**Background**
A builder of pipe-finishing lines needs a driven roller station for a spiral pipe conveyor. Two stations face each other across the line and cradle a steel pipe. Their skewed wheels turn it and feed it forward through blasting and coating machines. Pipe size changes often, so the wheel's place and skew must be adjustable.

**Goals**
- Take pipes of 600 to 1,600 mm diameter without moving the anchors. The pipe rests 30° to each side of its lowest line. Its underside stays 525 mm above the floor, within 10 mm.
- Skew the wheel 12° each way, readable to 1°.
- Carry 10 kN per wheel, 20 kN as a pipe lands, and 6 kN sideways at the tread.
- Drive the pipe's surface at 8 to 40 m/min with 1.7 kN at the tread, continuously.
- Shift the wheel across the line against 5 kN. Any hand force stays below 150 N.
- Leave no marks on bare or coated pipe.
- Let a worn wheel be changed with wrenches and a hoist, keeping the skew setting.

**Constraints**
- 120 stations a year; works cost below €5,000 each, drive included.
- Existing floor holes for M16 anchors: two 320 mm apart, 100 mm from the line's centre plane, and two 390 mm apart, 820 mm further out.
- At every setting, no higher than 750 mm above the floor and within a 900 mm width, hanging cables excepted.
- Mass below 300 kg for the hoist.
- Indoors, with abrasive grit in the air, two shifts a day. Electrical parts to IP55.
- Supply is 400 V three-phase. The line's cabinet provides a variable-frequency inverter and the safety circuits; the line has its own fence.

The designer's answer:

**Keeping the pipe's underside level**

The contact angle settles the layout. At 30°, a pipe 1 mm larger in radius needs the wheel 0.5 mm further out and 0.134 mm higher. That ratio is tan 15°, so one slide on a 15° ramp does both. On a flat slide the underside would drop 67 mm between the smallest and largest pipe. A separate lifting axis would cure that, but adds a second setting and its cost.

With a 440 mm tyre the axle must stand 260 to 510 mm from the centre plane. That is 259 mm along the ramp. I give the slide 350 mm, which reaches from 246 to 584 mm.

**Where the wheel sits on the slide**

The skew pivot stands square to the ramp, 15° from the contact direction. A vertical pivot would be 30° off. At 5° of skew the tread then leans 1.3° to the pipe instead of 2.5°.

The axle is 295 mm above the ramp and 80 mm downhill of the pivot. The pipe's force leans 15° to the ramp's normal, so it moves 295 × tan 15° = 79 mm uphill on its way down. It meets the ramp under the middle of the slide, and the pads share it evenly along their length.

**Fitting the drive into 900 by 750 mm**

A motor in line with the axle is too wide. The pedestals and housings end 125 mm from the middle, the motor is 499 mm long, and the far side needs about 310 mm. That is over 930 mm before any gears. A motor standing upright on a right-angle gearbox would reach above 1,100 mm. I lay it uphill beside the wheel, on a helical-bevel gearbox.

The gearbox could carry the wheel on its own shaft, but every landing would then go through its bearings. The wheel gets its own shaft in two sealed 50 × 90 × 28 mm spherical roller bearings. The gearbox hangs on that shaft by a 40 mm hollow bore.

**Torque and speed**

The tread force needs 1,700 × 0.22 = 374 Nm. A 1.5 kW motor gives 10.1 Nm at 1,420 rpm. Through 62.9:1 at 94 per cent that is 597 Nm at 22.6 rpm, or 31 m/min. At 40 m/min the motor runs at about 1,820 rpm and constant power leaves 466 Nm, or 2.1 kN. At 8 m/min it turns at only 364 rpm, too slow for a fan on its own shaft, so the blower has its own motor.

The inverter limits wheel torque to 820 Nm. On the 35 mm left under the drive keyway of the C45 shaft, that is about 97 MPa in shear.

A torque arm under the gearbox feet ends in a rubber-bushed eye 209 mm from the axle. The torque limit and about 120 Nm from the drive's own overhang put 940 / 0.209 = 4.5 kN on its pin.

**Moving and holding the slide**

A motor on the slide would be quick, but the cost limit and occasional use favour a hand ratchet. A Tr24x5 screw needs about 11 Nm to push 5 kN, or 110 N with the hand at 100 mm. Its 4.2° lead angle makes it self-locking. The price is 52 turns over the full pipe range.

The slide runs on six acetal pads, with a guide bar in a milled 80 mm slot. Its C45 rails are also clamps. Each rocks on a 3 mm heel until its lip grips under the ramp. At 45 Nm an M10 screw pulls about 22 kN, so four press a side down with 4 × 22 × 9/44 = 18 kN. Side thrust at the tread lifts one side by 6 × 507/356 = 8.5 kN, before the pipe's weight helps.

**Setting and locking the skew**

The swivel plate turns on a 25 mm pin over a 2 mm stainless wear plate. An M16 screw moves its tail 0.4° a turn and holds it while the clamps are open. Arc slots stop it at 15° each way.

Three M14 clamps lock it, one at 181 mm radius and two at 198 mm. At 85 Nm each pulls 30 kN; with friction of 0.12 they hold 0.12 × 30 × 577 = 2,080 Nm. The 6 kN thrust acts 137 mm from the pivot and asks for 820 Nm. The fourth screw lies under the tyre, where no torque wrench reaches, so it is only a hold-down, set at 5 Nm before the wheel goes in.

**A wheel that lifts out**

The pedestals are open saddles. Wheel, shaft, bearings and housings leave as one set, while the swivel stays clamped. Self-aligning bearings accept the error of welded pedestals, so these need no line boring. The far bearing takes the thrust; the near one floats 3 mm each way.

The tread is solid rubber, vulcanised on the rim by a tyre maker and ground true to the bore. Steel would mark the pipe. I specify the tread for 2,100 kg, because one for 2,000 kg carries 19.6 kN, 2 per cent less than a landing pipe brings.

**Plate and bar for 120 a year**

Cast bases and pedestals would need patterns, which this volume and cost limit do not favour. Base and swivel are laser- or plasma-cut plate, welded. Tenons or tabs place the main plates without large fixtures. The base is S235; the swivel, which takes the thrust on tall pedestals, is S355. A window in the base plate removes about 16 kg. Milling is kept for the slot, saddles, end plate, rails, guide bar, nut carrier and pads, and for keyways and the ratchet's square. Shafts, pins, hub and washers are turned from bar, the rim from tube; bearing housings start as plasma-cut blanks.

Geared motor, bearings, screw support, ratchet, bush and fasteners are bought.

**Cables**

The motor and blower cables run under the motor to a clamp on the swivel, where an earth lead joins them. They hang in loops to a connector box on the far rib, with slack for both movements.

**Assembly and service**

1. Weld the base with a block in the slot.
2. Lower the slide in, hook the rails under the ramp, and fit screw, end plate and ratchet.
3. Fit the swivel, its clamps and the setting screw.
4. Lower the bench-built wheel set into the saddles.
5. Slide the drive onto the shaft and screw in the torque pin.

For a wheel change, the drive comes off first, then six housing screws.

**Check against the brief**

- Pipe range: met; 600 to 1,600 mm. Level: 524 mm before the rubber gives; whether the underside stays above 515 mm with 10 kN on each wheel is to be measured.
- Skew: met; 15° each way against 12°, with a 1° scale.
- 10 kN load: within the tyre's 2,100 kg rating; the welded frame is to be worked out at 10 and 20 kN, then tested. Landing: not shown yet; the tread as specified would carry 2,100 × 9.81 = 20.6 kN against 20 kN. The tyre maker must confirm that rating before release; if it takes harder rubber, it may mark coatings sooner, so landing and marking are both to be tested with it.
- 6 kN sideways: the clamps hold it. I estimate 1 mm of movement at the axle, to be tested.
- Speed and tread force: met; 5 to 35 rpm gives 7 to 48 m/min, with 2.1 kN at 40 m/min.
- Shifting against 5 kN: 110 N on the ratchet by calculation; to be tested in grit. The 45 Nm rail screws stay below 150 N only with a wrench over 300 mm long, the 85 Nm skew clamps with one over 570 mm.
- No marks: to be tested on fresh coating.
- Two shifts a day in grit: not shown; the life of tread, bearings, seals and pads has to be worked out.
- Wheel change: with a spare wheel set it takes wrenches and a hoist, and the skew clamps stay tight. Whether the cables, freed from their clamp, let the drive slide 220 mm off the shaft is to be tested; if not, they must be disconnected. Putting a new wheel on the old shaft also takes a bearing puller at the bench.
- Anchors: met; 18 mm holes, 320 mm apart at 100 mm from the centre plane and 390 mm apart 820 mm further out.
- Height and width: met; about 685 mm and 800 mm over all settings, against 750 and 900 mm.
- Mass: about 265 kg estimated, against 300 kg; to be weighed.
- IP55: the motor and the IP65 connector box are rated for it; the blower's rating is to be confirmed.
- Cost: not costed; this must be done against the €5,000 before release. Hand settings, cut plate and a standard drive serve it.

Weak spots still open:
- The torque lug covers one rail screw unless the skew is +10° or more, so the slide is set before the skew. Below +10° every pipe change upsets the skew: the lug must be reshaped, or the buyer asked if that will do.
- The lower far clamp is reached only from the side, and needs a torque wrench with a ring head.
- The lead screw has no cover against grit. It needs a bellows, which isn't in the model yet.
- A ratchet forced against a stop can push 10 kN, above the screw support's 9.5 kN. A torque-limited ratchet or a stronger support must replace the one drawn.
- At full skew the tread leans 3.8° to the pipe and loads one edge.

design.py (build123d, millimetres) builds the pieces and their assembly, and ends with product, the parts list, where each made piece names the folder of its shop programs. Its other words: bodies: what moves as one, the first standing still; joins: how the copies of a body hold; joints: a tree, each at 0 in the pose drawn; holds_by: the pair that keeps a setting, or hand, or load; stops: copies that meet at the end of a range; loops: pins that close a linkage; couples: gears, screws, belts and cables; cables: drawn only; order: each copy with the way it comes from, and how far; show: about six seconds of the product at work; stands: false if it is held, hung or bolted down; mounted: what a wall, door or bench holds; part_of: the larger machine; carries: the load of its use; yearly: how many are made in a year; spec: the ratings, loads, sizes and flows of such a product; lead: screwed in along its way; drives: what moves each axis; tools: tool points with their payload. Part 1 of 3:

FILE: design.py
"""Driven skew-roller station for a spiral pipe conveyor."""

from math import acos, atan, atan2, cos, degrees, hypot, pi, radians, sin, tan

from build123d import *


# ------------------------------------------------------------------ stock, threads and fits
PLATE, RIB_T = 15, 12
LEAD_IN = 0.5
PRESS, BUSH_PRESS, PIN_PRESS, BEARING_PRESS, SLIP, RUN = 0.04, 0.06, 0.02, 0.025, 0.02, 0.05
PITCH = {3: 0.5, 4: 0.7, 5: 0.8, 6: 1, 8: 1.25, 10: 1.5, 12: 1.75, 14: 2, 16: 2}
CLEAR = {3: 3.4, 4: 4.5, 5: 5.5, 6: 6.6, 8: 9, 10: 11, 12: 13.5, 14: 15.5, 16: 18}
LOCK_WASHER = {10: (10.2, 16, 2.5), 12: (12.2, 21.1, 2.5), 14: (14.2, 21.1, 3), 16: (16.2, 27.4, 3.5)}  # DIN 7980 M10 and M14, DIN 127 M12 and M16
SUNK = 2.24  # head of an ISO 10642 screw, in diameters
KEEP_WASHER, KEEP_TAP_DEPTH = (6.4, 30, 2), 13  # an M6 fender washer and its screw keep the ratchet and the setting posts on

# ------------------------------------------------------------------ wedge base
SLOPE = 15
ANCHOR_L, WASHER_T = 80, 3
BASE_Z = ANCHOR_L - PLATE - WASHER_T - LOCK_WASHER[16][2]  # the anchor bolts' tips are at z = 0
BASE_X0, BASE_X1, BASE_HALF = 20, 860, 190
TOE_EAR_X, TOE_EAR_W, HEEL_EAR_X, HEEL_EAR_HALF, EAR_R = -30, 60, 777, 227, 20
ANCHORS = [(x, side * y) for x, y in ((0, 160), (820, 195)) for side in (-1, 1)]
WINDOW_X0, WINDOW_X1, WINDOW_HALF = 280, 768, 140
RAMP_X, RAMP_LIFT, RAMP_HALF = 62, 27, 188
RAMP_L = 755  # its upper end lies under the slide, and stops short of the end plate
RIB_OUT, RIB_TOE, RIB_KNEE = 168, 111, 97
RIB_HOLES = [(732, 100, 95), (585, 70, 78)]
RIB_WINDOW = [(330, 35, 5), (487, 35, 6), (487, 77, 6)]
CROSS_X, CROSS_H = 772, 116
RIB_MID = RIB_OUT - RIB_T / 2
TENON_L, TENON_H, TENON_HOLE_D, TENON_HOLE_DEPTH = 8, 6, 15, 8  # tenons in drilled holes place the plates for welding
BASE_TENONS_X, RAMP_TENONS_U, CROSS_TENON_Y = (180, 820), (150, 700), 148
END_U, END_H, END_GAP, END_SCREWS_W = 772, 80, 1, (-35, -75)
END_SINK, END_HOLE_D = 6.5, 7  # the wide holes let the screw line itself up with its nut before they are tightened
END_T, END_THICK_HALF = 30, RIB_OUT - RIB_T - 1  # thick between the ribs, for the 10 kN of a ratchet forced against a stop
RULE_U, RULE_W, RULE_L, RULE_H, RULE_T, RULE_HOLES, RULE_SPAN = 538, -38, 440, 30, 2, 412, 380
TICK_W, TICK_DEPTH = 0.2, 0.3
CONNECTOR_X, CONNECTOR_Y, CONNECTOR_HOLES, EARTH_AT, EARTH_WASHER_T, EARTH_D = 654, 66, 96, (520, 22), 0.7, 4

# ------------------------------------------------------------------ slide
SLIDE_U, SLIDE_L, SLIDE_W = 586, 445, 450
TRAVEL = (-340, 10)
RAIL_H, RAIL_SCREW_V, RAIL_HOLE_D, RAIL_WASHER_T = 30, 213, 12, 2
RAIL_SCREWS_U, DOWEL_U, DOWEL_D, INDEX_U, INDEX_W = (-202, -93, 93, 202), 156, 8, 122, 2
# Each rail is a clamp strap: it rocks on its heel until its lip bears under the ramp, on plate from 14.4 to 16.5 thick
RAIL_W, RAIL_PLAY, RAIL_HEEL, RAIL_RELIEF, LIP_Y, LIP_T = 47, 2.5, 3, 1.5, 20, 10
SLIDE_W0 = RAIL_H / 2
SLIDE_TOP = SLIDE_W0 + PLATE
PAD_L, PAD_W, PAD_SCREW_U, PAD_SINK, PAD_TAP_DEPTH = 125, 20, 40, 7, 10
SLOT_W, GUIDE_L = 80, 280
SLOT_L, SLOT_U = GUIDE_L + TRAVEL[1] - TRAVEL[0], SLIDE_U + sum(TRAVEL) / 2
GUIDE_PLAY, MILLED_PLAY, GUIDE_H, GUIDE_TONGUE = 0.5, 0.2, SLIDE_W0 + PLATE, PLATE + 3
GUIDE_SCREWS = [(u, v) for u in (-48, 48) for v in (-22, 22)]
CARRIER_U, CARRIER_T, CARRIER_W, CARRIER_H, CARRIER_SEAT, CARRIER_SCREW_V = 85, 40, 75, 75, 3, 27  # it passes through the slot
CARRIER_TOP = SLIDE_W0 - GUIDE_H + CARRIER_SEAT

# ------------------------------------------------------------------ lead screw and ratchet
SCREW_W, SCREW_PHASE = -60, 15
TR_D, TR_PITCH, TR_ROOT, TR_NUT_BORE, TR_NUT_ROOT, TR_ANGLE, TR_PLAY = 24, 5, 18.5, 19, 24.5, 30, 0.2  # ISO 2904 Tr24x5
NUT_D, NUT_FLANGE_D, NUT_FLANGE_T, NUT_PCD = 36, 60, 12, 48
NIPPLE_AT, NIPPLE_TAP_DEPTH, GREASE_WAY_D = -75, 7.5, 3  # it faces the near rib's large hole
JOURNAL_D, THREAD_L, RELIEF_L, LAND_L = 20, 415, 10, 3
# Fixed screw support FK20: two preloaded 7204 angular-contact bearings, greased and sealed
SUPPORT_PILOT_D, SUPPORT_PILOT_L, SUPPORT_FLANGE, SUPPORT_FLANGE_D, SUPPORT_FLANGE_T, SUPPORT_PCD, SUPPORT_SINK = 57, 30, 68, 85, 22, 70, 10
SUPPORT_RING_D, SUPPORT_PROUD, SUPPORT_TAP_DEPTH, LOCK_PITCH, LOCK_FLATS, LOCK_L = 30, 2, 15, 1, 30, 11
SUPPORT_L = SUPPORT_FLANGE_T + SUPPORT_PILOT_L + 2 * SUPPORT_PROUD
SCREW_U = END_U + PLATE - END_T - SUPPORT_FLANGE_T - SUPPORT_PROUD
LOCK_THREAD_Z = (SUPPORT_L - 4, SUPPORT_L + LOCK_L + 3)
STUB_D, SQUARE, SQUARE_L, SQUARE_PLAY = 18, 14, 30, 0.2
RATCHET_D, RATCHET_T, RATCHET_WHEEL_D, HANDLE_D, HANDLE_WALL, HANDLE_R0, HANDLE_R1 = 64, 28, 36, 34, 4, 40, 123
RATCHET_TEETH, RATCHET_TOOTH = 24, 3
FINGER_GAP = 25  # between handle and end plate, ISO 13854
RATCHET_Z = END_U + PLATE + FINGER_GAP + HANDLE_D / 2 - SCREW_U
SQUARE_Z = RATCHET_Z - SQUARE_L / 2
SCREW_END_Z = SQUARE_Z + SQUARE_L - 0.5
RATCHET_SWING = (-55, 205)  # from the swivel's tail on the near side, round underneath, to the tail again

# ------------------------------------------------------------------ swivel
SWING, SWIVEL_R, TAIL_U, TAIL_R = 15, 218, 298, 30
WEAR_R, WEAR_T = 222, 2
CLAMP_R, CLAMP_D, CLAMP_L, CLAMP_WASHER_D = 181, 14, 35, 44
FAR_CLAMP_R, FAR_CLAMPS_AT, FAR_WASHER = 198, (65, 140), (15, 28, 2.5)  # they hold the plate down under the pipe's thrust
SET_AT, SET_W, SET_D, SET_L, SET_PLAY, JAM_NUT_H = (270, 150), 62, 16, 260, 0.2, 8  # setting screw between the tail and an ear of the slide
SET_EAR_R, POST, POST_SHANK_D, POST_FLOAT = 30, 30, 25, 1.5  # the posts turn freely in plate at its thickest
SWIVEL_W0 = SLIDE_TOP + WEAR_T
SWIVEL_TOP = SWIVEL_W0 + RIB_T
PIVOT_D, PIVOT_SHANK_D, PIVOT_PILOT_D, PIVOT_PILOT_L = 25, 20, 16, 8
SCALE_AT, SCALE_HALF, SCALE_R0, SCALE_R1, SCALE_T, SCALE_HOLE_AT, SCALE_HOLE_R = 226, 17.8, 223, 242, 1.5, 16.4, 234
POINTER_R0, POINTER_W, POINTER_T, POINTER_DROP, POINTER_TIP_R, POINTER_SCREW_R = 205, 9, 1.5, 10.5, 236, 210
POINTER_BEND_R, POINTER_POINT = SWIVEL_R + 2, (6, 1.5)
AXLE_U, AXLE_W = -80, 295
PEDESTAL_OUT, PEDESTAL_HALF, PEDESTAL_KNEE, PEDESTAL_EAR_R = 115, 132, 40, 17
TAB_L, TAB_H, TAB_PLAY, TABS_U = 40, 10, 0.6, (-60, 90)
SADDLE_FLARE = 3  # the pedestals are open between their upper ears, so that the wheel lifts out with its shaft and bearings
GUSSET, SHORT_GUSSET, GUSSET_NOSE, WELD_RELIEF = (0, 96, 250), (-84, 76, 160), 15, 10  # place, length and height
WEB_U, WEB_H = 84, 70
CLIP_AT, SWIVEL_EARTH_AT = (164, 114), (118, 70)

# ------------------------------------------------------------------ wheel, shaft and bearings
TYRE_R, TREAD_HALF, TYRE_HALF = 220, 61, 86
PRIMER = 0.03  # the bonding film between rim and rubber
RIM_TUBE_D, RIM_TUBE_WALL = 300, 13
RIM_R, RIM_BORE_R, RIM_HALF, RIM_SEAT_HALF, BEAD_R = 160, 138, 90, 78, 147
DISC_OUT, DISC_T, WELD_PLAY = 70, 8, 0.3
WINDOWS, WINDOW_AT, WINDOW_R, WINDOW_IN, WINDOW_OUT, WINDOW_CORNER = 5, 67, 86, 28, 45, 8
HUB_D, HUB_SPIGOT_D, HUB_HALF, HUB_BORE, HUB_KEY = 90, 85, 79, 55, (16, 10, 90, 6)  # DIN 6885: width, height, length, depth
HUB_SEAT_HALF, HUB_RELIEF = 64, 0.3  # the bore is relieved under the welds
BEARING_D, BEARING_OD, BEARING_B, BEARING_V, BEARING_FLOAT = 50, 90, 28, 91, 3  # sealed 22210, self-aligning; the near one floats 3 each way
SHAFT_COLLAR_D, SPACER_D = 62, 62
SPACER_L = BEARING_V - HUB_HALF
PILOT_D, HOUSING_LIP, HOUSING_LIP_D, HOUSING_FLANGE_T, HOUSING_R = 100, 4, 81, 10, 62
EAR_AT, EAR_PCD, HOUSING_EAR_R = 48, 150, 15
COVER_D, COVER_T, COVER_PCD, COVER_ROOM_D, COVER_ROOM_H, COVER_WALL = 122, 7, 108, 81, 29, 4
END_WASHER_T, SHAFT_BOLT_L = 12, 35
HOUSING_OUT = PEDESTAL_OUT + HOUSING_FLANGE_T
DRIVE_D, DRIVE_KEY, KEY_AT = 40, (12, 8, 110, 5), 244  # DIN 6885

# ------------------------------------------------------------------ geared motor, size 67, and its torque arm
HOLLOW_D, HOLLOW_HALF, DRIVE_LEAN = 55, 90, 4
DRIVE_V = HOUSING_OUT + 1 + HOLLOW_HALF
FOOT_Z, FOOT_HALF, FOOT_HOLES = -140, 78, [(x, y) for x in (-30, 90) for y in (-66, 66)]
CASE_HALF, CASE_ROOM_HALF, CASE_TOP, CASE_FRONT, CASE_REAR, FRONT_FOOT_X = 64, 54, 80, -80, 172, -90
SEAL_D, BOSS_R, BOSS_OUT, CAP_D, CAP_BOSS_R, CAP_BOSS_OUT = 90, 56, 87, 52, 33, 81
FLANGE_X, FLANGE_R, FLANGE_BORE_R, MOTOR_Z = 184, 80, 62, -24
SIDE_PLUGS, TOP_PLUG, BREATHER_AT = [(-58, -48), (46, -118), (150, -122)], (10, -18), (8, 28)
LID_Z, LID_H, LID_HALF, LID_T = -20, 176, 44, 4
LID_SCREWS = [(y, LID_Z + z) for y in (-36, 36) for z in (-78, 0, 78)]
LAY_A, LAY_AT = 80, -75.5
LAY_X, LAY_Z = LAY_A * cos(radians(LAY_AT)), LAY_A * sin(radians(LAY_AT))
Z_MOTOR, Z_FIRST, Z_BEVEL, Z_CROWN, Z_LAY, Z_OUTPUT = 15, 68, 12, 37, 14, 63
HELIX, SHIFT, BACKLASH, BEVEL_M, BEVEL_FACE = 15, 0.3, 0.25, 2.4, 14
FIRST_M, FIRST_X, FIRST_FACE = 2 * (MOTOR_Z - LAY_Z) / (Z_MOTOR + Z_FIRST), 148, 16
OUTPUT_M, OUTPUT_Y, OUTPUT_FACE = 2 * LAY_A / (Z_LAY + Z_OUTPUT), 20, 30
OUTPUT_BEARING_Y, LAY_BEARING_Y, BEVEL_BEARINGS_X, MOTOR_BEARINGS_X = 54, 54, (72, 112), (232, 482)
RATIO = Z_FIRST / Z_MOTOR * Z_CROWN / Z_BEVEL * Z_OUTPUT / Z_LAY
MOTOR_RPM, MOTOR_NM, EFFICIENCY, GEAR_LIMIT_NM = 1420, 10.1, 0.94, 820
SHIELD_X, FRAME_X0, FRAME_X1, FRAME_R, FIN_R, FINS, STATOR_R, AIR_GAP_R = 266, 305, 478, 84, 95, 32, 75, 46
CORE_X0, CORE_X1 = 332, 452
COWL_X0, COWL_X1, COWL_R, COWL_T = 476, 683, 99, 1.5
BOX_X, BOX_L, BOX_H, BOX_SEAT, BOX_OUT, BOX_LID_OUT = 369, 84, 118, 80, 127, 143
BOX_SCREWS = [(BOX_X + x, z) for x in (-34, 34) for z in (-53, 53)]
FAN_BOX_X, FAN_BOX_L, FAN_BOX_H, FAN_BOX_OUT, FAN_GLAND_Y = 607, 45, 52, 140, -122
FAN_BOX_SCREWS = [Pos(FAN_BOX_X - 2 + x, -COWL_R - 4, z) * Rot(90, 0, 0) for x in (-25, 25) for z in (-25, 25)]
GLAND_Y, GLAND_LEAN, MOTOR_CABLE_D, FAN_CABLE_D = -108, 35, 11, 7
ARM_X0, ARM_X1, ARM_T, EYE_X, EYE_Z, EYE_R, LUG_T = -48, 110, 10, 64, -199, 27, 20
LUG_X0, LUG_X1 = -35, 100
EYE_BUSH_D, EYE_BUSH_L, PIN_D, PIN_PITCH = 38, 24, 20, 1.5
EYE_BORE = EYE_BUSH_D - BUSH_PRESS
PIN_FLANGE_D, PIN_FLANGE_T, PIN_HEAD_D, PIN_HEAD_T, PEG_D, PEG_PCD = 48, 2, 37, 8, 5, 28
EYE_U = AXLE_U + EYE_X * cos(radians(DRIVE_LEAN)) + EYE_Z * sin(radians(DRIVE_LEAN))
EYE_W = AXLE_W - EYE_X * sin(radians(DRIVE_LEAN)) + EYE_Z * cos(radians(DRIVE_LEAN))
ANCHOR_V, ANCHOR_HALF, ANCHOR_R = EYE_BUSH_L / 2 - DRIVE_V, 32, 22

# ------------------------------------------------------------------ frames
UPRIGHT, ALONG = Rot(90, 0, 0), Rot(0, 90, 0)  # a piece's z points to -y, or to +x
FLIP = Rot(180, 0, 0)
BASE_TOP = Pos(0, 0, BASE_Z + PLATE)
RAMP = BASE_TOP * Pos(RAMP_X, 0, RAMP_LIFT) * Rot(0, -SLOPE, 0)  # u up the ramp, v across, w normal to it
SLIDE = RAMP * Pos(SLIDE_U, 0, 0)
SCREW = RAMP * Pos(SCREW_U, 0, SCREW_W) * ALONG * Rot(0, 0, SCREW_PHASE)
NUT = SLIDE * Pos(CARRIER_U + CARRIER_T / 2, 0, SCREW_W) * ALONG
SET_TURN = degrees(atan2(SET_AT[1], SET_AT[0] - TAIL_U))
SETTING = SLIDE * Pos(TAIL_U, 0, SET_W) * Rot(0, 0, SET_TURN) * Rot(0, -90, 0)  # z points to the setting screw's head
AXLE = SLIDE * Pos(AXLE_U, 0, AXLE_W) * UPRIGHT  # z points to the drive
GEAR = SLIDE * Pos(AXLE_U, -DRIVE_V, AXLE_W) * Rot(0, DRIVE_LEAN, 0)  # x points to the motor
MOTOR = GEAR * Pos(0, 0, MOTOR_Z)
LAY = GEAR * Pos(LAY_X, 0, LAY_Z) * UPRIGHT
BEVEL = GEAR * Pos(0, 0, LAY_Z) * ALONG
BOTTOM = (Align.CENTER, Align.CENTER, Align.MIN)
TOP = (Align.CENTER, Align.CENTER, Align.MAX)


# ------------------------------------------------------------------ sketches
def polar(r, angle):
    return r * cos(radians(angle)), r * sin(radians(angle))


def on_ramp(u, w):
    """A place on the ramp, as length and height above the base plate."""
    return RAMP_X + u * cos(radians(SLOPE)) - w * sin(radians(SLOPE)), RAMP_LIFT + u * sin(radians(SLOPE)) + w * cos(radians(SLOPE))


def outline(corners, plane=Plane.XY):
    """A face through corners (x, y) or (x, y, radius)."""
    with BuildSketch(plane) as face:
        Polygon(*[c[:2] for c in corners], align=None)
        for x, y, *radius in corners:
            if radius:
                fillet(face.vertices().sort_by_distance((x, y, 0))[0], radius[0])
    return face.sketch


def chamfered(corners):
    """The points of a turned section whose corners are (r, z) or (r, z, chamfer)."""
    points = []
    for k, (r, z, *size) in enumerate(corners):
        for other in (corners[k - 1], corners[(k + 1) % len(corners)]) if size else ():
            share = size[0] / hypot(other[0] - r, other[1] - z)
            points.append((r + (other[0] - r) * share, z + (other[1] - z) * share))
        points += [] if size else [(r, z)]
    return points


def section(corners):
    return outline(chamfered(corners), Plane.XZ)


def ring(bore, outside, length, edge=LEAD_IN):
    return [(bore / 2, 0, edge), (outside / 2, 0, edge), (outside / 2, length, edge), (bore / 2, length, edge)]


def mirrored(half):
    return half + [(x, -y, *rest) for x, y, *rest in reversed(half)]


def tangent(point, centre, radius, side):
    """Where a line from the point touches the circle."""
    dx, dy = point[0] - centre[0], point[1] - centre[1]
    x, y = polar(radius, degrees(atan2(dy, dx) + side * acos(radius / hypot(dx, dy))))
    return centre[0] + x, centre[1] + y


def tabs(places, length=TAB_L, height=TAB_H):
    return [corner for u in places for corner in ((u - length / 2, 0), (u - length / 2, -height), (u + length / 2, -height), (u + length / 2, 0))]


def thread_width(d, play=0):
    """Width of the screw's groove at diameter d; the nut's groove is the rest of the pitch."""
    return TR_PITCH / 2 + (d - TR_D + TR_PITCH / 2) * tan(radians(TR_ANGLE / 2)) + play


def thread_turn(d0, w0, d1, w1):
    """One turn of a trapezoidal groove that is w0 wide at diameter d0 and w1 at d1."""
    groove = outline([(d0 / 2, -w0 / 2), (d1 / 2, -w1 / 2), (d1 / 2, w1 / 2), (d0 / 2, w0 / 2)], Plane.XZ).face()
    return Solid.sweep(groove, Edge.make_helix(TR_PITCH, TR_PITCH, TR_D / 2), is_frenet=True)


# ================================================================== wedge base
BASE_TENONS = [(x, side * y) for x, y in (*[(x, RIB_MID) for x in BASE_TENONS_X], (CROSS_X + RIB_T / 2, CROSS_TENON_Y)) for side in (-1, 1)]


def make_base_plate():
    half = [(BASE_X0, BASE_HALF - TOE_EAR_W, 5), (TOE_EAR_X, BASE_HALF - TOE_EAR_W, EAR_R), (TOE_EAR_X, BASE_HALF, EAR_R),
            (HEEL_EAR_X, BASE_HALF, 5), (HEEL_EAR_X, HEEL_EAR_HALF, 15), (BASE_X1, HEEL_EAR_HALF, 15)]
    with BuildPart() as plate:
        extrude(outline(mirrored(half)), PLATE)
        extrude(outline(mirrored([(WINDOW_X0, WINDOW_HALF, 10), (WINDOW_X1, WINDOW_HALF, 10)])), PLATE, mode=Mode.SUBTRACT)
        with Locations(*ANCHORS):
            Hole(CLEAR[16] / 2)
        with Locations(*BASE_TENONS):
            Hole(TENON_HOLE_D / 2)
    return plate.part


def rib_outline():
    toe_top = RAMP_LIFT + (RIB_TOE - RAMP_X) * tan(radians(SLOPE)) - PLATE / cos(radians(SLOPE))
    ledge = -PLATE - END_H - 2 * END_GAP
    upper_tenons = [on_ramp(u, -PLATE - h) for u, h in reversed(tabs(RAMP_TENONS_U, TENON_L, TENON_H))]
    with BuildSketch() as rib:
        add(outline([(RIB_TOE, 0), *tabs(BASE_TENONS_X, TENON_L, TENON_H), (BASE_X1, 0), (BASE_X1, RIB_KNEE), on_ramp(END_U + PLATE, ledge), on_ramp(END_U, ledge),
                     on_ramp(END_U, -PLATE), *upper_tenons, (RIB_TOE, toe_top)]))
        add(outline(RIB_WINDOW), mode=Mode.SUBTRACT)
        for x, y, d in RIB_HOLES:
            with Locations((x, y)):
                Circle(d / 2, mode=Mode.SUBTRACT)
    return rib.sketch


RIB_TAP_DEPTH = 15
RIB_EDGE_HOLES = [Plane((*on_ramp(END_U, w), RIB_T / 2), z_dir=(*polar(1, SLOPE), 0)) for w in END_SCREWS_W]
RULE_SCREWS = [on_ramp(RULE_U + side * RULE_HOLES / 2, RULE_W) for side in (-1, 1)]
CONNECTOR_SCREWS = [(CONNECTOR_X, CONNECTOR_Y + side * CONNECTOR_HOLES / 2) for side in (-1, 1)]


def make_near_rib():
    with BuildPart() as rib:
        extrude(rib_outline(), RIB_T)
        with Locations(*RULE_SCREWS):
            Hole(4 / 2)
        with Locations(*RIB_EDGE_HOLES):
            Cylinder(6 / 2, RIB_TAP_DEPTH, align=TOP, mode=Mode.SUBTRACT)
    return rib.part


def make_far_rib():
    with BuildPart() as rib:
        extrude(rib_outline(), RIB_T)
        with Locations(*CONNECTOR_SCREWS, EARTH_AT):
            Hole(6 / 2)
        with Locations(*RIB_EDGE_HOLES):
            Cylinder(6 / 2, RIB_TAP_DEPTH, align=TOP, mode=Mode.SUBTRACT)
    return rib.part


def make_cross_plate():
    half = RIB_OUT - RIB_T
    with BuildPart() as plate:
        extrude(outline([(-half, 0), *tabs((-CROSS_TENON_Y, CROSS_TENON_Y), TENON_L, TENON_H), (half, 0), (half, CROSS_H), (-half, CROSS_H)]), RIB_T)
    return plate.part


RAMP_HOLES = [(u, v) for u in (390, 730) for v in (-110, 110)]  # the plate is screwed down here while its slot is milled
RAMP_TENONS = [(u, side * RIB_MID) for u in RAMP_TENONS_U for side in (-1, 1)]


def make_ramp_plate():
    with BuildPart() as plate:
        Box(RAMP_L, 2 * RAMP_HALF, PLATE, align=(Align.MIN, Align.CENTER, Align.MIN))
        with BuildSketch():
            with Locations((SLOT_U, 0)):
                SlotOverall(SLOT_L, SLOT_W)
        extrude(amount=PLATE, mode=Mode.SUBTRACT)
        with Locations(*RAMP_HOLES):
            Hole(CLEAR[6] / 2)
        with Locations(*RAMP_TENONS):
            Cylinder(TENON_HOLE_D / 2, TENON_HOLE_DEPTH, align=BOTTOM, mode=Mode.SUBTRACT)
    return plate.part


END_MID_W = -PLATE - END_GAP - END_H / 2
END_BORE = (0, SCREW_W - END_MID_W)
END_HOLES = [(side * RIB_MID, w - END_MID_W) for side in (-1, 1) for w in END_SCREWS_W]
SUPPORT_HOLES = [polar(SUPPORT_PCD / 2, 45 + 90 * k) for k in range(4)]


def make_end_plate():
    with BuildPart() as plate:
        Box(2 * RIB_OUT + 4, END_H, PLATE, align=TOP)
        Box(2 * END_THICK_HALF, END_H, END_T, align=TOP)
        with Locations(Pos(*END_BORE, -END_T) * FLIP):
            CounterSinkHole(SUPPORT_PILOT_D / 2, SUPPORT_PILOT_D / 2 + LEAD_IN, counter_sink_angle=90)
            with Locations(*SUPPORT_HOLES):
                Hole(6 / 2, SUPPORT_TAP_DEPTH)
        with Locations(*END_HOLES):
            CounterBoreHole(END_HOLE_D / 2, 11 / 2, END_SINK)
    return plate.part


RULE_TICKS = [(5 * k - RULE_SPAN / 2, 14 if k % 10 == 0 else 9 if k % 2 == 0 else 5) for k in range(RULE_SPAN // 5 + 1)]
RULE_TICK_Y = 1 - RULE_H / 2


def make_rule():
    with BuildPart() as rule:
        with BuildSketch():
            RectangleRounded(RULE_L, RULE_H, 12)
            with GridLocations(RULE_HOLES, 0, 2, 1):
                Circle(CLEAR[4] / 2, mode=Mode.SUBTRACT)
        extrude(amount=RULE_T)
        with BuildSketch(Plane.XY.offset(RULE_T)):
            for length in {length for _, length in RULE_TICKS}:
                with Locations(*[(x, RULE_TICK_Y + length / 2) for x, own in RULE_TICKS if own == length]):
                    Rectangle(TICK_W, length)
        extrude(amount=-TICK_DEPTH, mode=Mode.SUBTRACT)
    return rule.part


# ================================================================== lead screw
SCREW_TIP_Z = -LAND_L - RELIEF_L - THREAD_L
CENTRE_D = 5  # DIN 332 centre holes
CENTRE_DEPTH = CENTRE_D / 2 / tan(radians(30))
SCREW_SECTION = [(0, SCREW_TIP_Z + CENTRE_DEPTH), (CENTRE_D / 2, SCREW_TIP_Z), (TR_D / 2, SCREW_TIP_Z, 3), (TR_D / 2, -LAND_L - RELIEF_L), (TR_ROOT / 2 - 0.25, -LAND_L - RELIEF_L),
                 (TR_ROOT / 2 - 0.25, -LAND_L), (TR_D / 2, -LAND_L), (TR_D / 2, 0), ((JOURNAL_D - SLIP) / 2, 0), ((JOURNAL_D - SLIP) / 2, LOCK_THREAD_Z[1] - 1),
                 (STUB_D / 2, LOCK_THREAD_Z[1] + 1), (STUB_D / 2, SCREW_END_Z, 2), (0, SCREW_END_Z)]
END_CENTRE_D = 7  # DIN 332 centre thread M6


def make_lead_screw():
    groove = thread_turn(TR_ROOT, thread_width(TR_ROOT), TR_D + 0.6, thread_width(TR_D + 0.6))
    with BuildPart() as screw:
        revolve(section(SCREW_SECTION), Axis.Z)
        with Locations(*[(0, 0, SCREW_TIP_Z + k * TR_PITCH) for k in range(-1, THREAD_L // TR_PITCH + 1)]):
            add(groove, mode=Mode.SUBTRACT)
        with BuildSketch(Plane.XY.offset(SQUARE_Z)):
            Circle(TR_D)
            Rectangle(SQUARE, SQUARE, mode=Mode.SUBTRACT)
        extrude(amount=SQUARE_L, mode=Mode.SUBTRACT)
        with Locations((0, 0, SCREW_END_Z)):
            CounterSinkHole(6 / 2, END_CENTRE_D / 2, KEEP_TAP_DEPTH, 60)
    return screw.part


NUT_SECTION = [(TR_NUT_BORE / 2, -CARRIER_T), ((NUT_D - RUN) / 2, -CARRIER_T, 1), ((NUT_D - RUN) / 2, 0), (NUT_FLANGE_D / 2, 0, LEAD_IN),
               (NUT_FLANGE_D / 2, NUT_FLANGE_T, LEAD_IN), (TR_NUT_BORE / 2, NUT_FLANGE_T)]
NUT_HOLES = [polar(NUT_PCD / 2, 45 + 90 * k) for k in range(4)]
NIPPLE = Rot(0, 0, NIPPLE_AT) * Pos(NUT_FLANGE_D / 2, 0, NUT_FLANGE_T / 2) * ALONG
NUT_THREAD_Z = (SCREW_U + SCREW_TIP_Z - SLIDE_U - CARRIER_U - CARRIER_T / 2 + TR_PITCH * (0.5 - SCREW_PHASE / 360)) % TR_PITCH


def make_lead_nut():
    groove = thread_turn(TR_NUT_BORE - 0.6, TR_PITCH - thread_width(TR_NUT_BORE - 0.6, -TR_PLAY), TR_NUT_ROOT, TR_PITCH - thread_width(TR_NUT_ROOT, -TR_PLAY))
    with BuildPart() as nut:
        revolve(section(NUT_SECTION), Axis.Z)
        with Locations(*[(0, 0, NUT_THREAD_Z + k * TR_PITCH) for k in range(-CARRIER_T // TR_PITCH - 2, NUT_FLANGE_T // TR_PITCH + 1)]):
            add(groove, mode=Mode.SUBTRACT)
        with Locations(*NUT_HOLES):
            Hole(CLEAR[5] / 2)
        with Locations(NIPPLE):
            Hole(6 / 2, NIPPLE_TAP_DEPTH)
            Hole(GREASE_WAY_D / 2, NUT_FLANGE_D / 2)
    return nut.part


# ================================================================== slide
RAIL_SCREWS = [(u, side * RAIL_SCREW_V) for side in (-1, 1) for u in RAIL_SCREWS_U]
DOWELS = [(DOWEL_U, -RAIL_SCREW_V), (-DOWEL_U, RAIL_SCREW_V)]
CLAMP_PLACES = [(CLAMP_R, 180), (CLAMP_R, 0), *[(FAR_CLAMP_R, angle) for angle in FAR_CLAMPS_AT]]
CLAMPS = [polar(r, angle) for r, angle in CLAMP_PLACES]
PADS = [(k * (SLIDE_L - PAD_L) / 2, side * (RAMP_HALF - PAD_W / 2)) for side in (-1, 1) for k in (-1, 0, 1)]
PAD_SCREWS = [(u + end * PAD_SCREW_U, v) for u, v in PADS for end in (-1, 1)]
SCALE_SCREWS = [polar(SCALE_HOLE_R, SCALE_AT + side * SCALE_HOLE_AT) for side in (-1, 1)]
SMALL_TAP_DEPTH, GUIDE_SINK_D = 6, 27.5


def make_slide_plate():
    with BuildPart() as plate:
        with BuildSketch():
            Rectangle(SLIDE_L, SLIDE_W)
            SlotCenterPoint((SLIDE_L / 2, SET_AT[1]), SET_AT, 2 * SET_EAR_R)
        extrude(amount=-PLATE)
        CounterSinkHole(PIVOT_SHANK_D / 2, PIVOT_SHANK_D / 2 + LEAD_IN, counter_sink_angle=90)
        with Locations(SET_AT):
            CounterSinkHole(POST_SHANK_D / 2, POST_SHANK_D / 2 + LEAD_IN, counter_sink_angle=90)
        with Locations(*RAIL_SCREWS):
            Hole(RAIL_HOLE_D / 2)
        with Locations(*DOWELS):
            Hole(CLEAR[DOWEL_D] / 2)
        with Locations(*[Pos(u, v, -PLATE) * FLIP for u, v in PAD_SCREWS]):
            Hole(5 / 2, PAD_TAP_DEPTH)
        with Locations(*GUIDE_SCREWS):
            CounterSinkHole(CLEAR[12] / 2, GUIDE_SINK_D / 2, counter_sink_angle=90)
        with Locations(*CLAMPS):
            Hole(CLAMP_D / 2)
        with Locations(*SCALE_SCREWS):
            Hole(3 / 2, SMALL_TAP_DEPTH)
    return plate.part


RAIL_CHEEK = SLIDE_W / 2 - RAMP_HALF - RAIL_PLAY
RAIL_HOLE_Y = SLIDE_W / 2 - RAIL_SCREW_V


def make_slide_rail():
    """Its outer face is y = 0; the ramp's top is z = 0."""
    lip, relief = -PLATE - LIP_T, SLIDE_W0 - RAIL_RELIEF
    strap = [(0, -SLIDE_W0), (LIP_Y, -SLIDE_W0), (LIP_Y, lip), (RAIL_W, lip), (RAIL_W, -PLATE), (RAIL_CHEEK, -PLATE), (RAIL_CHEEK, relief), (RAIL_HEEL, relief),
             (RAIL_HEEL, SLIDE_W0), (0, SLIDE_W0)]
    with BuildPart() as rail:
        extrude(outline(strap, Plane.YZ), SLIDE_L / 2, both=True)
        with Locations(*[(u, RAIL_HOLE_Y) for u in RAIL_SCREWS_U]):
            Hole(10 / 2)
        with Locations((DOWEL_U, RAIL_HOLE_Y)):
            Hole((DOWEL_D - PIN_PRESS) / 2)
        with Locations((INDEX_U, 0, lip)):  # the notch that the rule is read at
            Box(INDEX_W, 2 * RAIL_W, INDEX_W, mode=Mode.SUBTRACT)
    return rail.part


def make_wear_pad():
    """Its running face is z = 0, and looks up."""
    with BuildPart() as pad:
        Box(PAD_L, PAD_W, SLIDE_W0, align=TOP)
        with GridLocations(2 * PAD_SCREW_U, 0, 2, 1):
            CounterBoreHole(CLEAR[5] / 2, 10 / 2, PAD_SINK)
    return pad.part


PILOT_DEPTH = PIVOT_PILOT_L + 2
CARRIER_SCREWS = [(CARRIER_U, side * CARRIER_SCREW_V) for side in (-1, 1)]


def make_guide_bar():
    with BuildPart() as bar:
        Box(GUIDE_L, SLOT_W, GUIDE_H - GUIDE_TONGUE, align=TOP)
        with BuildSketch():
            SlotOverall(GUIDE_L - MILLED_PLAY, SLOT_W - GUIDE_PLAY)
        extrude(amount=-GUIDE_H)
        CounterSinkHole(PIVOT_PILOT_D / 2, PIVOT_PILOT_D / 2 + LEAD_IN, PILOT_DEPTH, 90)
        with Locations(*GUIDE_SCREWS):
            Hole(12 / 2)
        with Locations((CARRIER_U, 0, -GUIDE_H)):
            Box(CARRIER_T + MILLED_PLAY, SLOT_W, CARRIER_SEAT, align=BOTTOM, mode=Mode.SUBTRACT)
        with Locations(*CARRIER_SCREWS):
            Hole(10 / 2)
    return bar.part


CARRIER_X0, NUT_TAP_DEPTH = SCREW_W - CARRIER_TOP, 15


def make_nut_carrier():
    """Built about the nut's axis; -x is toward the guide bar."""
    with BuildPart() as carrier:
        with Locations((CARRIER_X0 + CARRIER_H / 2, 0, 0)):
            Box(CARRIER_H, CARRIER_W, CARRIER_T, align=TOP)
        CounterSinkHole(NUT_D / 2, NUT_D / 2 + LEAD_IN, counter_sink_angle=90)
        with Locations(*NUT_HOLES):
            Hole(5 / 2, NUT_TAP_DEPTH)
        with Locations(*[Pos(0, v, -CARRIER_T / 2) * ALONG for _, v in CARRIER_SCREWS]):
            Cylinder(CLEAR[10] / 2, 2 * CARRIER_H, mode=Mode.SUBTRACT)
    return carrier.part


PIVOT_H = WEAR_T + RIB_T - 0.5
PIVOT_SEATS = [(PIVOT_SHANK_D + PRESS, 1 - PLATE, 0), (PIVOT_D - RUN, 0, PIVOT_H)]


def pivot_section(stock=0.0):
    (shank, z1, z2), (head, _, z3) = [(d / 2 + stock, a, b) for d, a, b in PIVOT_SEATS]
    pilot, z0 = (PIVOT_PILOT_D - RUN) / 2, -PLATE - PIVOT_PILOT_L
    return [(0, z0), (pilot, z0, 1), (pilot, z1), (shank, z1, LEAD_IN + stock), (shank, z2), (head, z2), (head, z3, 1 + stock), (0, z3)]


def make_pivot_pin():
    with BuildPart() as pin:
        revolve(section(pivot_section()), Axis.Z)
    return pin.part


def make_wear_plate():
    with BuildPart() as plate:
        Cylinder(WEAR_R, WEAR_T, align=BOTTOM)
        Hole(PIVOT_D / 2 + 0.25)
        with Locations(*CLAMPS):
            Hole(CLEAR[CLAMP_D] / 2)
    return plate.part


SCALE_TICKS = [(angle, 12 if angle % 5 == 0 else 7) for angle in range(-SWING, SWING + 1)]
SCALE_TICK_R = SCALE_R1 - 1


def make_swivel_scale():
    with BuildPart() as strip:
        with BuildSketch():
            with BuildLine():
                inner = CenterArc((0, 0), SCALE_R0, -SCALE_HALF, 2 * SCALE_HALF)
                outer = CenterArc((0, 0), SCALE_R1, -SCALE_HALF, 2 * SCALE_HALF)
                Line(inner @ 0, outer @ 0)
                Line(inner @ 1, outer @ 1)
            make_face()
            with Locations(polar(SCALE_HOLE_R, -SCALE_HOLE_AT), polar(SCALE_HOLE_R, SCALE_HOLE_AT)):
                Circle(CLEAR[3] / 2, mode=Mode.SUBTRACT)
        extrude(amount=SCALE_T)
        with BuildSketch(Plane.XY.offset(SCALE_T)):
            for angle, length in SCALE_TICKS:
                with Locations(polar(SCALE_TICK_R - length / 2, angle)):
                    Rectangle(length, TICK_W, rotation=angle)
        extrude(amount=-TICK_DEPTH, mode=Mode.SUBTRACT)
    return strip.part


# ================================================================== swivel
POINTER_SCREW = polar(POINTER_SCREW_R, SCALE_AT)
TAB_SLOTS = [(u, side * (PEDESTAL_OUT - RIB_T / 2)) for side in (-1, 1) for u in TABS_U]


def swivel_outline():
    flank = degrees(acos((SWIVEL_R - TAIL_R) / TAIL_U))
    nose = polar(TAIL_R, flank)
    with BuildSketch() as plate:
        Circle(SWIVEL_R)
        add(outline(mirrored([polar(SWIVEL_R, flank), (TAIL_U + nose[0], nose[1])])))
        with Locations((TAIL_U, 0)):
            Circle(TAIL_R)
        for r, middle in CLAMP_PLACES:
            slot_half = SWING - degrees((CLEAR[CLAMP_D] - CLAMP_D) / 2 / r)
            with BuildLine(mode=Mode.PRIVATE):
                path = CenterArc((0, 0), r, middle - slot_half, 2 * slot_half)
            SlotArc(path.edge(), CLEAR[CLAMP_D], mode=Mode.SUBTRACT)
        with Locations(*TAB_SLOTS):
            Rectangle(TAB_L + TAB_PLAY, RIB_T + TAB_PLAY, mode=Mode.SUBTRACT)
        with Locations((WEB_U, 0)):
            Rectangle(RIB_T + TAB_PLAY, TAB_L + TAB_PLAY, mode=Mode.SUBTRACT)
    return plate.sketch


def make_swivel_plate():
    with BuildPart() as plate:
        extrude(swivel_outline(), -RIB_T)
        Hole(PIVOT_D / 2)
        with Locations((TAIL_U, 0)):
            CounterSinkHole(POST_SHANK_D / 2, POST_SHANK_D / 2 + LEAD_IN, counter_sink_angle=90)
        with Locations(POINTER_SCREW):
            Hole(3 / 2, SMALL_TAP_DEPTH)
        with Locations(CLIP_AT, SWIVEL_EARTH_AT):
            Hole(6 / 2)
    return plate.part


EARS = [polar(EAR_PCD / 2, EAR_AT + 120 * k) for k in range(3)]
PEDESTAL_AXIS = (AXLE_U, AXLE_W - SWIVEL_TOP)
PEDESTAL_SCREWS = [(PEDESTAL_AXIS[0] + x, PEDESTAL_AXIS[1] + y) for x, y in EARS]


def saddle_corners(r):
    """Mouth, foot, foot and mouth of the saddle's flanks, about the wheel's axis."""
    mouth, feet, mouths = EAR_AT + 60, [], []
    for side in (1, -1):
        (x, y), (dx, dy) = polar(r, mouth + side * (90 + SADDLE_FLARE)), polar(EAR_PCD / 2, mouth + side * SADDLE_FLARE)
        feet, mouths = [*feet, (x, y)], [*mouths, (x + dx, y + dy)]
    return [mouths[0], *feet, mouths[1]]


def pedestal_outline(stock=0):
    high, low = PEDESTAL_SCREWS[:2]
    knee, heel = (PEDESTAL_HALF, PEDESTAL_KNEE), (-PEDESTAL_HALF, 0)
    with BuildSketch() as plate:
        add(outline([heel, *tabs(TABS_U), (PEDESTAL_HALF, 0), knee, tangent(knee, high, PEDESTAL_EAR_R, 1), high, PEDESTAL_AXIS, low, tangent(heel, low, PEDESTAL_EAR_R, -1)]))
        with Locations(PEDESTAL_AXIS):
            with PolarLocations(EAR_PCD / 4, 2, EAR_AT, 240):
                SlotCenterToCenter(EAR_PCD / 2, 2 * PEDESTAL_EAR_R)
            Circle(PILOT_D / 2 - stock, mode=Mode.SUBTRACT)
            add(outline(saddle_corners(PILOT_D / 2 - stock)), mode=Mode.SUBTRACT)
    return plate.sketch


def make_pedestal():
    with BuildPart() as pedestal:
        extrude(pedestal_outline(), RIB_T)
        with Locations(*PEDESTAL_SCREWS):
            Hole(10 / 2)
    return pedestal.part


def gusset_outline(length, height):
    return outline([(WELD_RELIEF, 0), (length, 0), (length, GUSSET_NOSE), (GUSSET_NOSE, height), (0, height), (0, WELD_RELIEF)])


def make_gusset():
    with BuildPart() as gusset:
        extrude(gusset_outline(*GUSSET[1:]), RIB_T)
    return gusset.part


def make_short_gusset():
    with BuildPart() as gusset:
        extrude(gusset_outline(*SHORT_GUSSET[1:]), RIB_T)
    return gusset.part


def make_cross_web():
    """It spaces the pedestals for welding, and shares the pipe's thrust between them."""
    half = PEDESTAL_OUT - RIB_T
    with BuildPart() as web:
        extrude(outline(chamfered([(-half, 0, WELD_RELIEF), *tabs([0]), (half, 0, WELD_RELIEF), (half, WEB_H), (-half, WEB_H)])), RIB_T)
    return web.part


# Each post: the height of the setting screw over its seat, and the length of its shank.
TAIL_POST, NUT_POST = (SET_W - SWIVEL_TOP, RIB_T + POST_FLOAT), (SET_W - SLIDE_TOP, PLATE + POST_FLOAT)
POST_BORE = SET_D + 0.5


def setting_post(height, shank, bore):
    with BuildPart() as post:
        Box(POST, POST, height + POST / 2, align=BOTTOM)
        revolve(section([(0, -shank), ((POST_SHANK_D - RUN) / 2, -shank, LEAD_IN), ((POST_SHANK_D - RUN) / 2, 0), (0, 0)]), Axis.Z)
        with Locations(Pos(0, 0, height) * ALONG):
            Cylinder(bore / 2, POST, mode=Mode.SUBTRACT)
        with Locations(Pos(0, 0, -shank) * FLIP):
            Hole(6 / 2, KEEP_TAP_DEPTH)
    return post.part


def make_tail_post():
    return setting_post(*TAIL_POST, POST_BORE)


def make_nut_post():
    return setting_post(*NUT_POST, SET_D)


ANCHOR_EYE = (0, EYE_W - SWIVEL_TOP)


def anchor_outline():
    with BuildSketch() as lug:
        add(outline([(-ANCHOR_HALF, 0), (ANCHOR_HALF, 0), tangent((ANCHOR_HALF, 0), ANCHOR_EYE, ANCHOR_R, 1), tangent((-ANCHOR_HALF, 0), ANCHOR_EYE, ANCHOR_R, -1)]))
        with Locations(ANCHOR_EYE):
            Circle(ANCHOR_R)
    return lug.sketch


def make_anchor_lug():
    with BuildPart() as lug:
        extrude(anchor_outline(), LUG_T)
        with Locations(ANCHOR_EYE):
            Hole(PIN_D / 2)
    return lug.part


def make_pointer():
    r, t, x = POINTER_T, POINTER_T, POINTER_BEND_R
    side = [(POINTER_R0, 0), (x, 0, r), (x, -POINTER_DROP, r + t), (POINTER_TIP_R, -POINTER_DROP), (POINTER_TIP_R, t - POINTER_DROP),
            (x + t, t - POINTER_DROP, r), (x + t, t, r + t), (POINTER_R0, t)]
    with BuildPart() as pointer:
        extrude(outline(side, Plane.XZ), POINTER_W / 2, both=True)
        extrude(outline(mirrored([(POINTER_R0, POINTER_W / 2), (POINTER_TIP_R - POINTER_POINT[0], POINTER_W / 2), (POINTER_TIP_R, POINTER_POINT[1] / 2)])), 2 * POINTER_DROP, both=True, mode=Mode.INTERSECT)
        with Locations((POINTER_SCREW_R, 0)):
            Hole(CLEAR[3] / 2)
    return pointer.part


# ================================================================== wheel bearings
HOUSING_SEAT_Z = BEARING_V - PEDESTAL_OUT
COVER_SCREWS = [polar(COVER_PCD / 2, 60 + 120 * k) for k in range(3)]
HOUSING_EARS = [polar(EAR_PCD / 2, 120 * k) for k in range(3)]


def housing_section(flange_r):
    return [(HOUSING_LIP_D / 2, HOUSING_SEAT_Z - HOUSING_LIP), ((PILOT_D - RUN) / 2, HOUSING_SEAT_Z - HOUSING_LIP, 1), ((PILOT_D - RUN) / 2, 0), (flange_r, 0),
            (flange_r, HOUSING_FLANGE_T), (BEARING_OD / 2, HOUSING_FLANGE_T, 1), (BEARING_OD / 2, HOUSING_SEAT_Z), (HOUSING_LIP_D / 2, HOUSING_SEAT_Z)]


def housing_outline():
    with BuildSketch() as flange:
        Circle(HOUSING_R)
        with PolarLocations(EAR_PCD / 4, 3):
            SlotCenterToCenter(EAR_PCD / 2, 2 * HOUSING_EAR_R)
        fillet([v for v in flange.vertices() if abs(hypot(v.X, v.Y) - HOUSING_R) < 0.01], 12)
    return flange.sketch


def make_bearing_housing():
    with BuildPart() as housing:
        revolve(section(housing_section(EAR_PCD)), Axis.Z)
        extrude(housing_outline(), 2 * BEARING_B, both=True, mode=Mode.INTERSECT)
        with Locations(*[(x, y, HOUSING_FLANGE_T) for x, y in HOUSING_EARS]):
            CounterSinkHole(CLEAR[10] / 2, SUNK * 10 / 2, counter_sink_angle=90)
        with Locations(*COVER_SCREWS):
            Hole(6 / 2)
    return housing.part


COVER_SPIGOT_Z = BEARING_V + BEARING_B - HOUSING_OUT
COVER_TOP = COVER_SPIGOT_Z + COVER_ROOM_H + COVER_WALL
COVER_SECTION = [(0, COVER_TOP - COVER_WALL), (COVER_ROOM_D / 2, COVER_TOP - COVER_WALL), (COVER_ROOM_D / 2, COVER_SPIGOT_Z, LEAD_IN),
                 ((BEARING_OD - RUN) / 2, COVER_SPIGOT_Z, LEAD_IN), ((BEARING_OD - RUN) / 2, 0), (COVER_D / 2, 0), (COVER_D / 2, COVER_T, LEAD_IN),
                 (BEARING_OD / 2, COVER_T), (BEARING_OD / 2, COVER_TOP, 1), (0, COVER_TOP)]


def make_bearing_cover():
    with BuildPart() as cover:
        revolve(section(COVER_SECTION), Axis.Z)
        with Locations(*COVER_SCREWS):
            Hole(CLEAR[6] / 2)
    return cover.part


SPACER_SECTION = ring(BEARING_D + 0.1, SPACER_D, SPACER_L)
END_WASHER_SECTION = ring(17, SPACER_D, END_WASHER_T)


def make_spacer():
    with BuildPart() as spacer:
        revolve(section(SPACER_SECTION), Axis.Z)
    return spacer.part


def make_end_washer():
    with BuildPart() as washer:
        revolve(section(END_WASHER_SECTION), Axis.Z)
    return washer.part


# ================================================================== wheel
SHAFT_Z0, SHAFT_Z1, SHAFT_TAP_DEPTH = 1 - BEARING_V - BEARING_B, DRIVE_V + HOLLOW_HALF, 32
# The bearings sit on m6 seats. Hub and gear unit slide onto theirs; the shaft bolt, at 100 N m, clamps hub, spacer and far bearing against the collar.
SHAFT_SEATS = [(BEARING_D + BEARING_PRESS, SHAFT_Z0, 1 - HUB_HALF), (HUB_BORE - SLIP, 1 - HUB_HALF, HUB_HALF),
               (BEARING_D + BEARING_PRESS, BEARING_V + BEARING_FLOAT, HOUSING_OUT), (DRIVE_D - 0.01, HOUSING_OUT, SHAFT_Z1)]
SHAFT_KEYWAYS = [(HUB_BORE, 0, HUB_KEY), (DRIVE_D, DRIVE_V, DRIVE_KEY)]


def shaft_section(stock=0.0):
    (far, z0, z1), (hub, _, z2), (near, z3, z4), (drive, _, z5) = [(d / 2 + stock, a, b) for d, a, b in SHAFT_SEATS]
    edge = 1 + stock
    return [(0, z0), (far, z0, edge), (far, z1), (hub, z1, edge), (hub, z2), (SHAFT_COLLAR_D / 2, z2), (SHAFT_COLLAR_D / 2, z3, 1),
            (near, z3), (near, z4, edge), (drive, z4), (drive, z5, edge), (0, z5)]

def make_wheel_shaft():
    with BuildPart() as shaft:
        revolve(section(shaft_section()), Axis.Z)
        with Locations((0, 0, SHAFT_Z0)):  # DIN 332 centre thread M16
            Cylinder(16 / 2, SHAFT_TAP_DEPTH, align=BOTTOM, mode=Mode.SUBTRACT)
        for d, z, (width, height, length, depth) in SHAFT_KEYWAYS:
            with BuildSketch(Plane((d / 2 - depth, 0, z), x_dir=(0, 0, 1), z_dir=(1, 0, 0))):
                SlotOverall(length, width)
            extrude(amount=height, mode=Mode.SUBTRACT)
    return shaft.part


DISC_IN = DISC_OUT - DISC_T
HUB_KEYWAY_TO = HUB_BORE / 2 + HUB_KEY[1] - HUB_KEY[3] + 0.3


def hub_section(stock=0.0):
    mouth = HUB_BORE / 2 + HUB_RELIEF
    return mirrored([(HUB_BORE / 2 - stock, HUB_SEAT_HALF - stock / HUB_RELIEF), (mouth, HUB_SEAT_HALF + 1), (mouth, HUB_HALF, LEAD_IN), (HUB_SPIGOT_D / 2, HUB_HALF, 1),
                     (HUB_SPIGOT_D / 2, DISC_IN), (HUB_D / 2, DISC_IN)])


def make_wheel_hub():
    with BuildPart() as hub:
        revolve(section(hub_section()), Axis.Z)
        Box(HUB_KEYWAY_TO, HUB_KEY[0], 2 * HUB_HALF, align=(Align.MIN, Align.CENTER, Align.CENTER), mode=Mode.SUBTRACT)
    return hub.part


def make_wheel_disc():
    with BuildPart() as disc:
        Cylinder(RIM_BORE_R - WELD_PLAY / 2, DISC_T, align=BOTTOM)
        Hole((HUB_SPIGOT_D + WELD_PLAY) / 2)
        with BuildSketch():
            with PolarLocations(0, WINDOWS):
                add(outline(mirrored([(WINDOW_R, WINDOW_IN, WINDOW_CORNER), (RIM_BORE_R, WINDOW_OUT)])))
        extrude(amount=DISC_T, mode=Mode.SUBTRACT)
    return disc.part


RIM_SEAT_R, RIM_TUBE_R = RIM_TUBE_D / 2, RIM_TUBE_D / 2 - RIM_TUBE_WALL
RIM_SECTION = mirrored([(RIM_TUBE_R, DISC_IN), (RIM_BORE_R, DISC_IN), (RIM_BORE_R, RIM_HALF, 3), (BEAD_R, RIM_HALF, 1), (BEAD_R, RIM_SEAT_HALF), (RIM_SEAT_R, RIM_SEAT_HALF)])


def make_wheel_rim():
    with BuildPart() as rim:
        revolve(outline(RIM_SECTION, Plane.XZ), Axis.Z)
    return rim.part


def make_rim_flange():
    # A cut ring, whose outer edge is broken and not rounded
    with BuildPart() as flange:
        Cylinder(RIM_R, DISC_T, align=BOTTOM)
        Hole(BEAD_R + WELD_PLAY / 2)
    return flange.part


def make_tyre():
    half = [(RIM_SEAT_R + PRIMER, RIM_SEAT_HALF), (RIM_R + PRIMER, RIM_SEAT_HALF), (RIM_R + PRIMER, TYRE_HALF - 2), (RIM_R + 9, TYRE_HALF, 8), (TYRE_R - 22, TYRE_HALF - 9, 60), (TYRE_R, TREAD_HALF, 7)]
    with BuildPart() as tyre:
        revolve(outline(mirrored(half), Plane.XZ), Axis.Z)
    return tyre.part


# ================================================================== torque arm
def make_torque_plate():
    with BuildPart() as plate:
        extrude(outline(mirrored([(ARM_X0, FOOT_HALF + 2, 3), (ARM_X1, FOOT_HALF + 2, 3)])), ARM_T)
        with Locations(*FOOT_HOLES):
            Hole(CLEAR[12] / 2)
    return plate.part


def lug_outline():
    top = FOOT_Z - ARM_T - EYE_Z
    heel, toe = (LUG_X0 - EYE_X, top - 6), (LUG_X1 - EYE_X, top - 6)
    with BuildSketch() as lug:
        add(outline([(heel[0], top), heel, tangent(heel, (0, 0), EYE_R, 1), tangent(toe, (0, 0), EYE_R, -1), toe, (toe[0], top)]))
        Circle(EYE_R)
    return lug.sketch


def make_torque_lug():
    with BuildPart() as lug:
        extrude(lug_outline(), -LUG_T)
        CounterSinkHole(EYE_BORE / 2, EYE_BORE / 2 + LEAD_IN, counter_sink_angle=90)
    return lug.part


# The pin screws into the anchor lug from outside, and clamps the bush's inner sleeve against it
PIN_TIP_Z, PIN_THREAD_Z, PEG_DEPTH = 1 - EYE_BUSH_L - LUG_T, 4 - EYE_BUSH_L, 5
PIN_SECTION = [(0, PIN_TIP_Z), (PIN_D / 2, PIN_TIP_Z, 1.5), (PIN_D / 2, 0), (PIN_FLANGE_D / 2, 0), (PIN_FLANGE_D / 2, PIN_FLANGE_T), (PIN_HEAD_D / 2, PIN_FLANGE_T),
               (PIN_HEAD_D / 2, PIN_HEAD_T, LEAD_IN), (0, PIN_HEAD_T)]
PEG_HOLES = [(-PEG_PCD / 2, 0), (PEG_PCD / 2, 0)]


def make_torque_pin():
    with BuildPart() as pin:
        revolve(section(PIN_SECTION), Axis.Z)
        with Locations(*[(x, y, PIN_HEAD_T) for x, y in PEG_HOLES]):  # for a pin spanner
            Hole(PEG_D / 2, PEG_DEPTH)
    return pin.part


# ================================================================== standard parts
def make_cap_screw(d, length):
    head, key = {4: (7, 3), 5: (8.5, 4), 6: (10, 5), 10: (16, 8), 14: (21, 12)}[d]
    with BuildPart() as screw:
        revolve(section([(0, -length), (d / 2, -length, 0.5), (d / 2, 0), (head / 2, 0), (head / 2, d, d / 10), (0, d)]), Axis.Z)
        with BuildSketch(Plane.XY.offset(d)):
            RegularPolygon(key / 2, 6, major_radius=False)
        extrude(amount=-0.55 * d, mode=Mode.SUBTRACT)
    return screw.part


def make_sunk_screw(d, length):
    with BuildPart() as screw:
        revolve(section([(0, -length), (d / 2, -length, d / 10), (d / 2, (1 - SUNK) * d / 2), (SUNK * d / 2, 0), (0, 0)]), Axis.Z)
        with BuildSketch():
            RegularPolygon({10: 6, 12: 8}[d] / 2, 6, major_radius=False)
        extrude(amount=-0.4 * d, mode=Mode.SUBTRACT)
    return screw.part


def make_button_screw(d, length):
    with BuildPart() as screw:
        revolve(outline([(0, -length), (d / 2, -length), (d / 2, 0), (0.95 * d, 0), (0.95 * d, 0.55 * d, 0.45 * d), (0, 0.55 * d)], Plane.XZ), Axis.Z)
        with BuildSketch(Plane.XY.offset(0.55 * d)):
            RegularPolygon({3: 2, 4: 2.5}[d] / 2, 6, major_radius=False)
        extrude(amount=-0.35 * d, mode=Mode.SUBTRACT)
    return screw.part


def make_hex_bolt(d, length):
    flats, height = {12: (18, 7.5), 14: (21, 8.8), 16: (24, 10)}[d]
    with BuildPart() as bolt:
        with BuildSketch():
            RegularPolygon(flats / 2, 6, major_radius=False)
        extrude(amount=height)
        revolve(outline([(0, 0), (0.6 * flats, 0), (0.6 * flats, height - flats / 17), (0.49 * flats, height), (0, height)], Plane.XZ), Axis.Z, mode=Mode.INTERSECT)
        revolve(section([(0, -length), (d / 2, -length, 0.6), (d / 2, 0), (0, 0)]), Axis.Z)
    return bolt.part


def make_jam_nut():
    """ISO 4035 M16."""
    flats = 24
    with BuildPart() as nut:
        with BuildSketch():
            RegularPolygon(flats / 2, 6, major_radius=False)
        extrude(amount=JAM_NUT_H)
        revolve(section([(0, 0), (0.58 * flats, 0, 1.5), (0.58 * flats, JAM_NUT_H, 1.5), (0, JAM_NUT_H)]), Axis.Z, mode=Mode.INTERSECT)
        Hole(SET_D / 2)
    return nut.part


def make_washer(bore, outside, thickness):
    # Lock washers are drawn pressed flat, without their split or teeth
    with BuildPart() as washer:
        Cylinder(outside / 2, thickness, align=BOTTOM)
        Hole(bore / 2)
    return washer.part


def make_grease_nipple():
    """DIN 71412 A M6."""
    with BuildPart() as nipple:
        with BuildSketch():
            RegularPolygon(3.5, 6, major_radius=False)
        extrude(amount=3)
        revolve(section([(0, -5.5), (3, -5.5, LEAD_IN), (3, 3), (2.2, 5), (3.25, 7.5), (2, 10.5), (0, 10.5)]), Axis.Z)
    return nipple.part


def make_support_housing():
    """With the outer rings and seals; the flange's seat is z = 0."""
    pilot, bore = (SUPPORT_PILOT_D - SLIP) / 2, SUPPORT_RING_D / 2 + RUN
    with BuildPart() as housing:
        with BuildSketch():
            Rectangle(SUPPORT_FLANGE, SUPPORT_FLANGE)
            Circle(SUPPORT_FLANGE_D / 2, mode=Mode.INTERSECT)
        extrude(amount=SUPPORT_FLANGE_T)
        revolve(section([(0, -SUPPORT_PILOT_L), (pilot, -SUPPORT_PILOT_L, 1), (pilot, 0), (0, 0)]), Axis.Z)
        Hole(bore)
        revolve(section([(0, 4 - SUPPORT_PILOT_L), (bore + 4, 4 - SUPPORT_PILOT_L), (bore + 4, SUPPORT_FLANGE_T - 4), (0, SUPPORT_FLANGE_T - 4)]), Axis.Z, mode=Mode.SUBTRACT)
        with Locations(*[(x, y, SUPPORT_FLANGE_T) for x, y in SUPPORT_HOLES]):
            CounterBoreHole(CLEAR[6] / 2, 11 / 2, SUPPORT_SINK)
    return housing.part


def make_support_rings():
    # Inner rings, balls and both spacers are drawn as one
    r, z = SUPPORT_RING_D / 2, SUPPORT_PROUD + 4 + RUN
    with BuildPart() as rings:
        revolve(section([(JOURNAL_D / 2, 0), (r, 0), (r, z), (r + 4, z), (r + 4, SUPPORT_L - z), (r, SUPPORT_L - z), (r, SUPPORT_L), (JOURNAL_D / 2, SUPPORT_L)]), Axis.Z)
    return rings.part
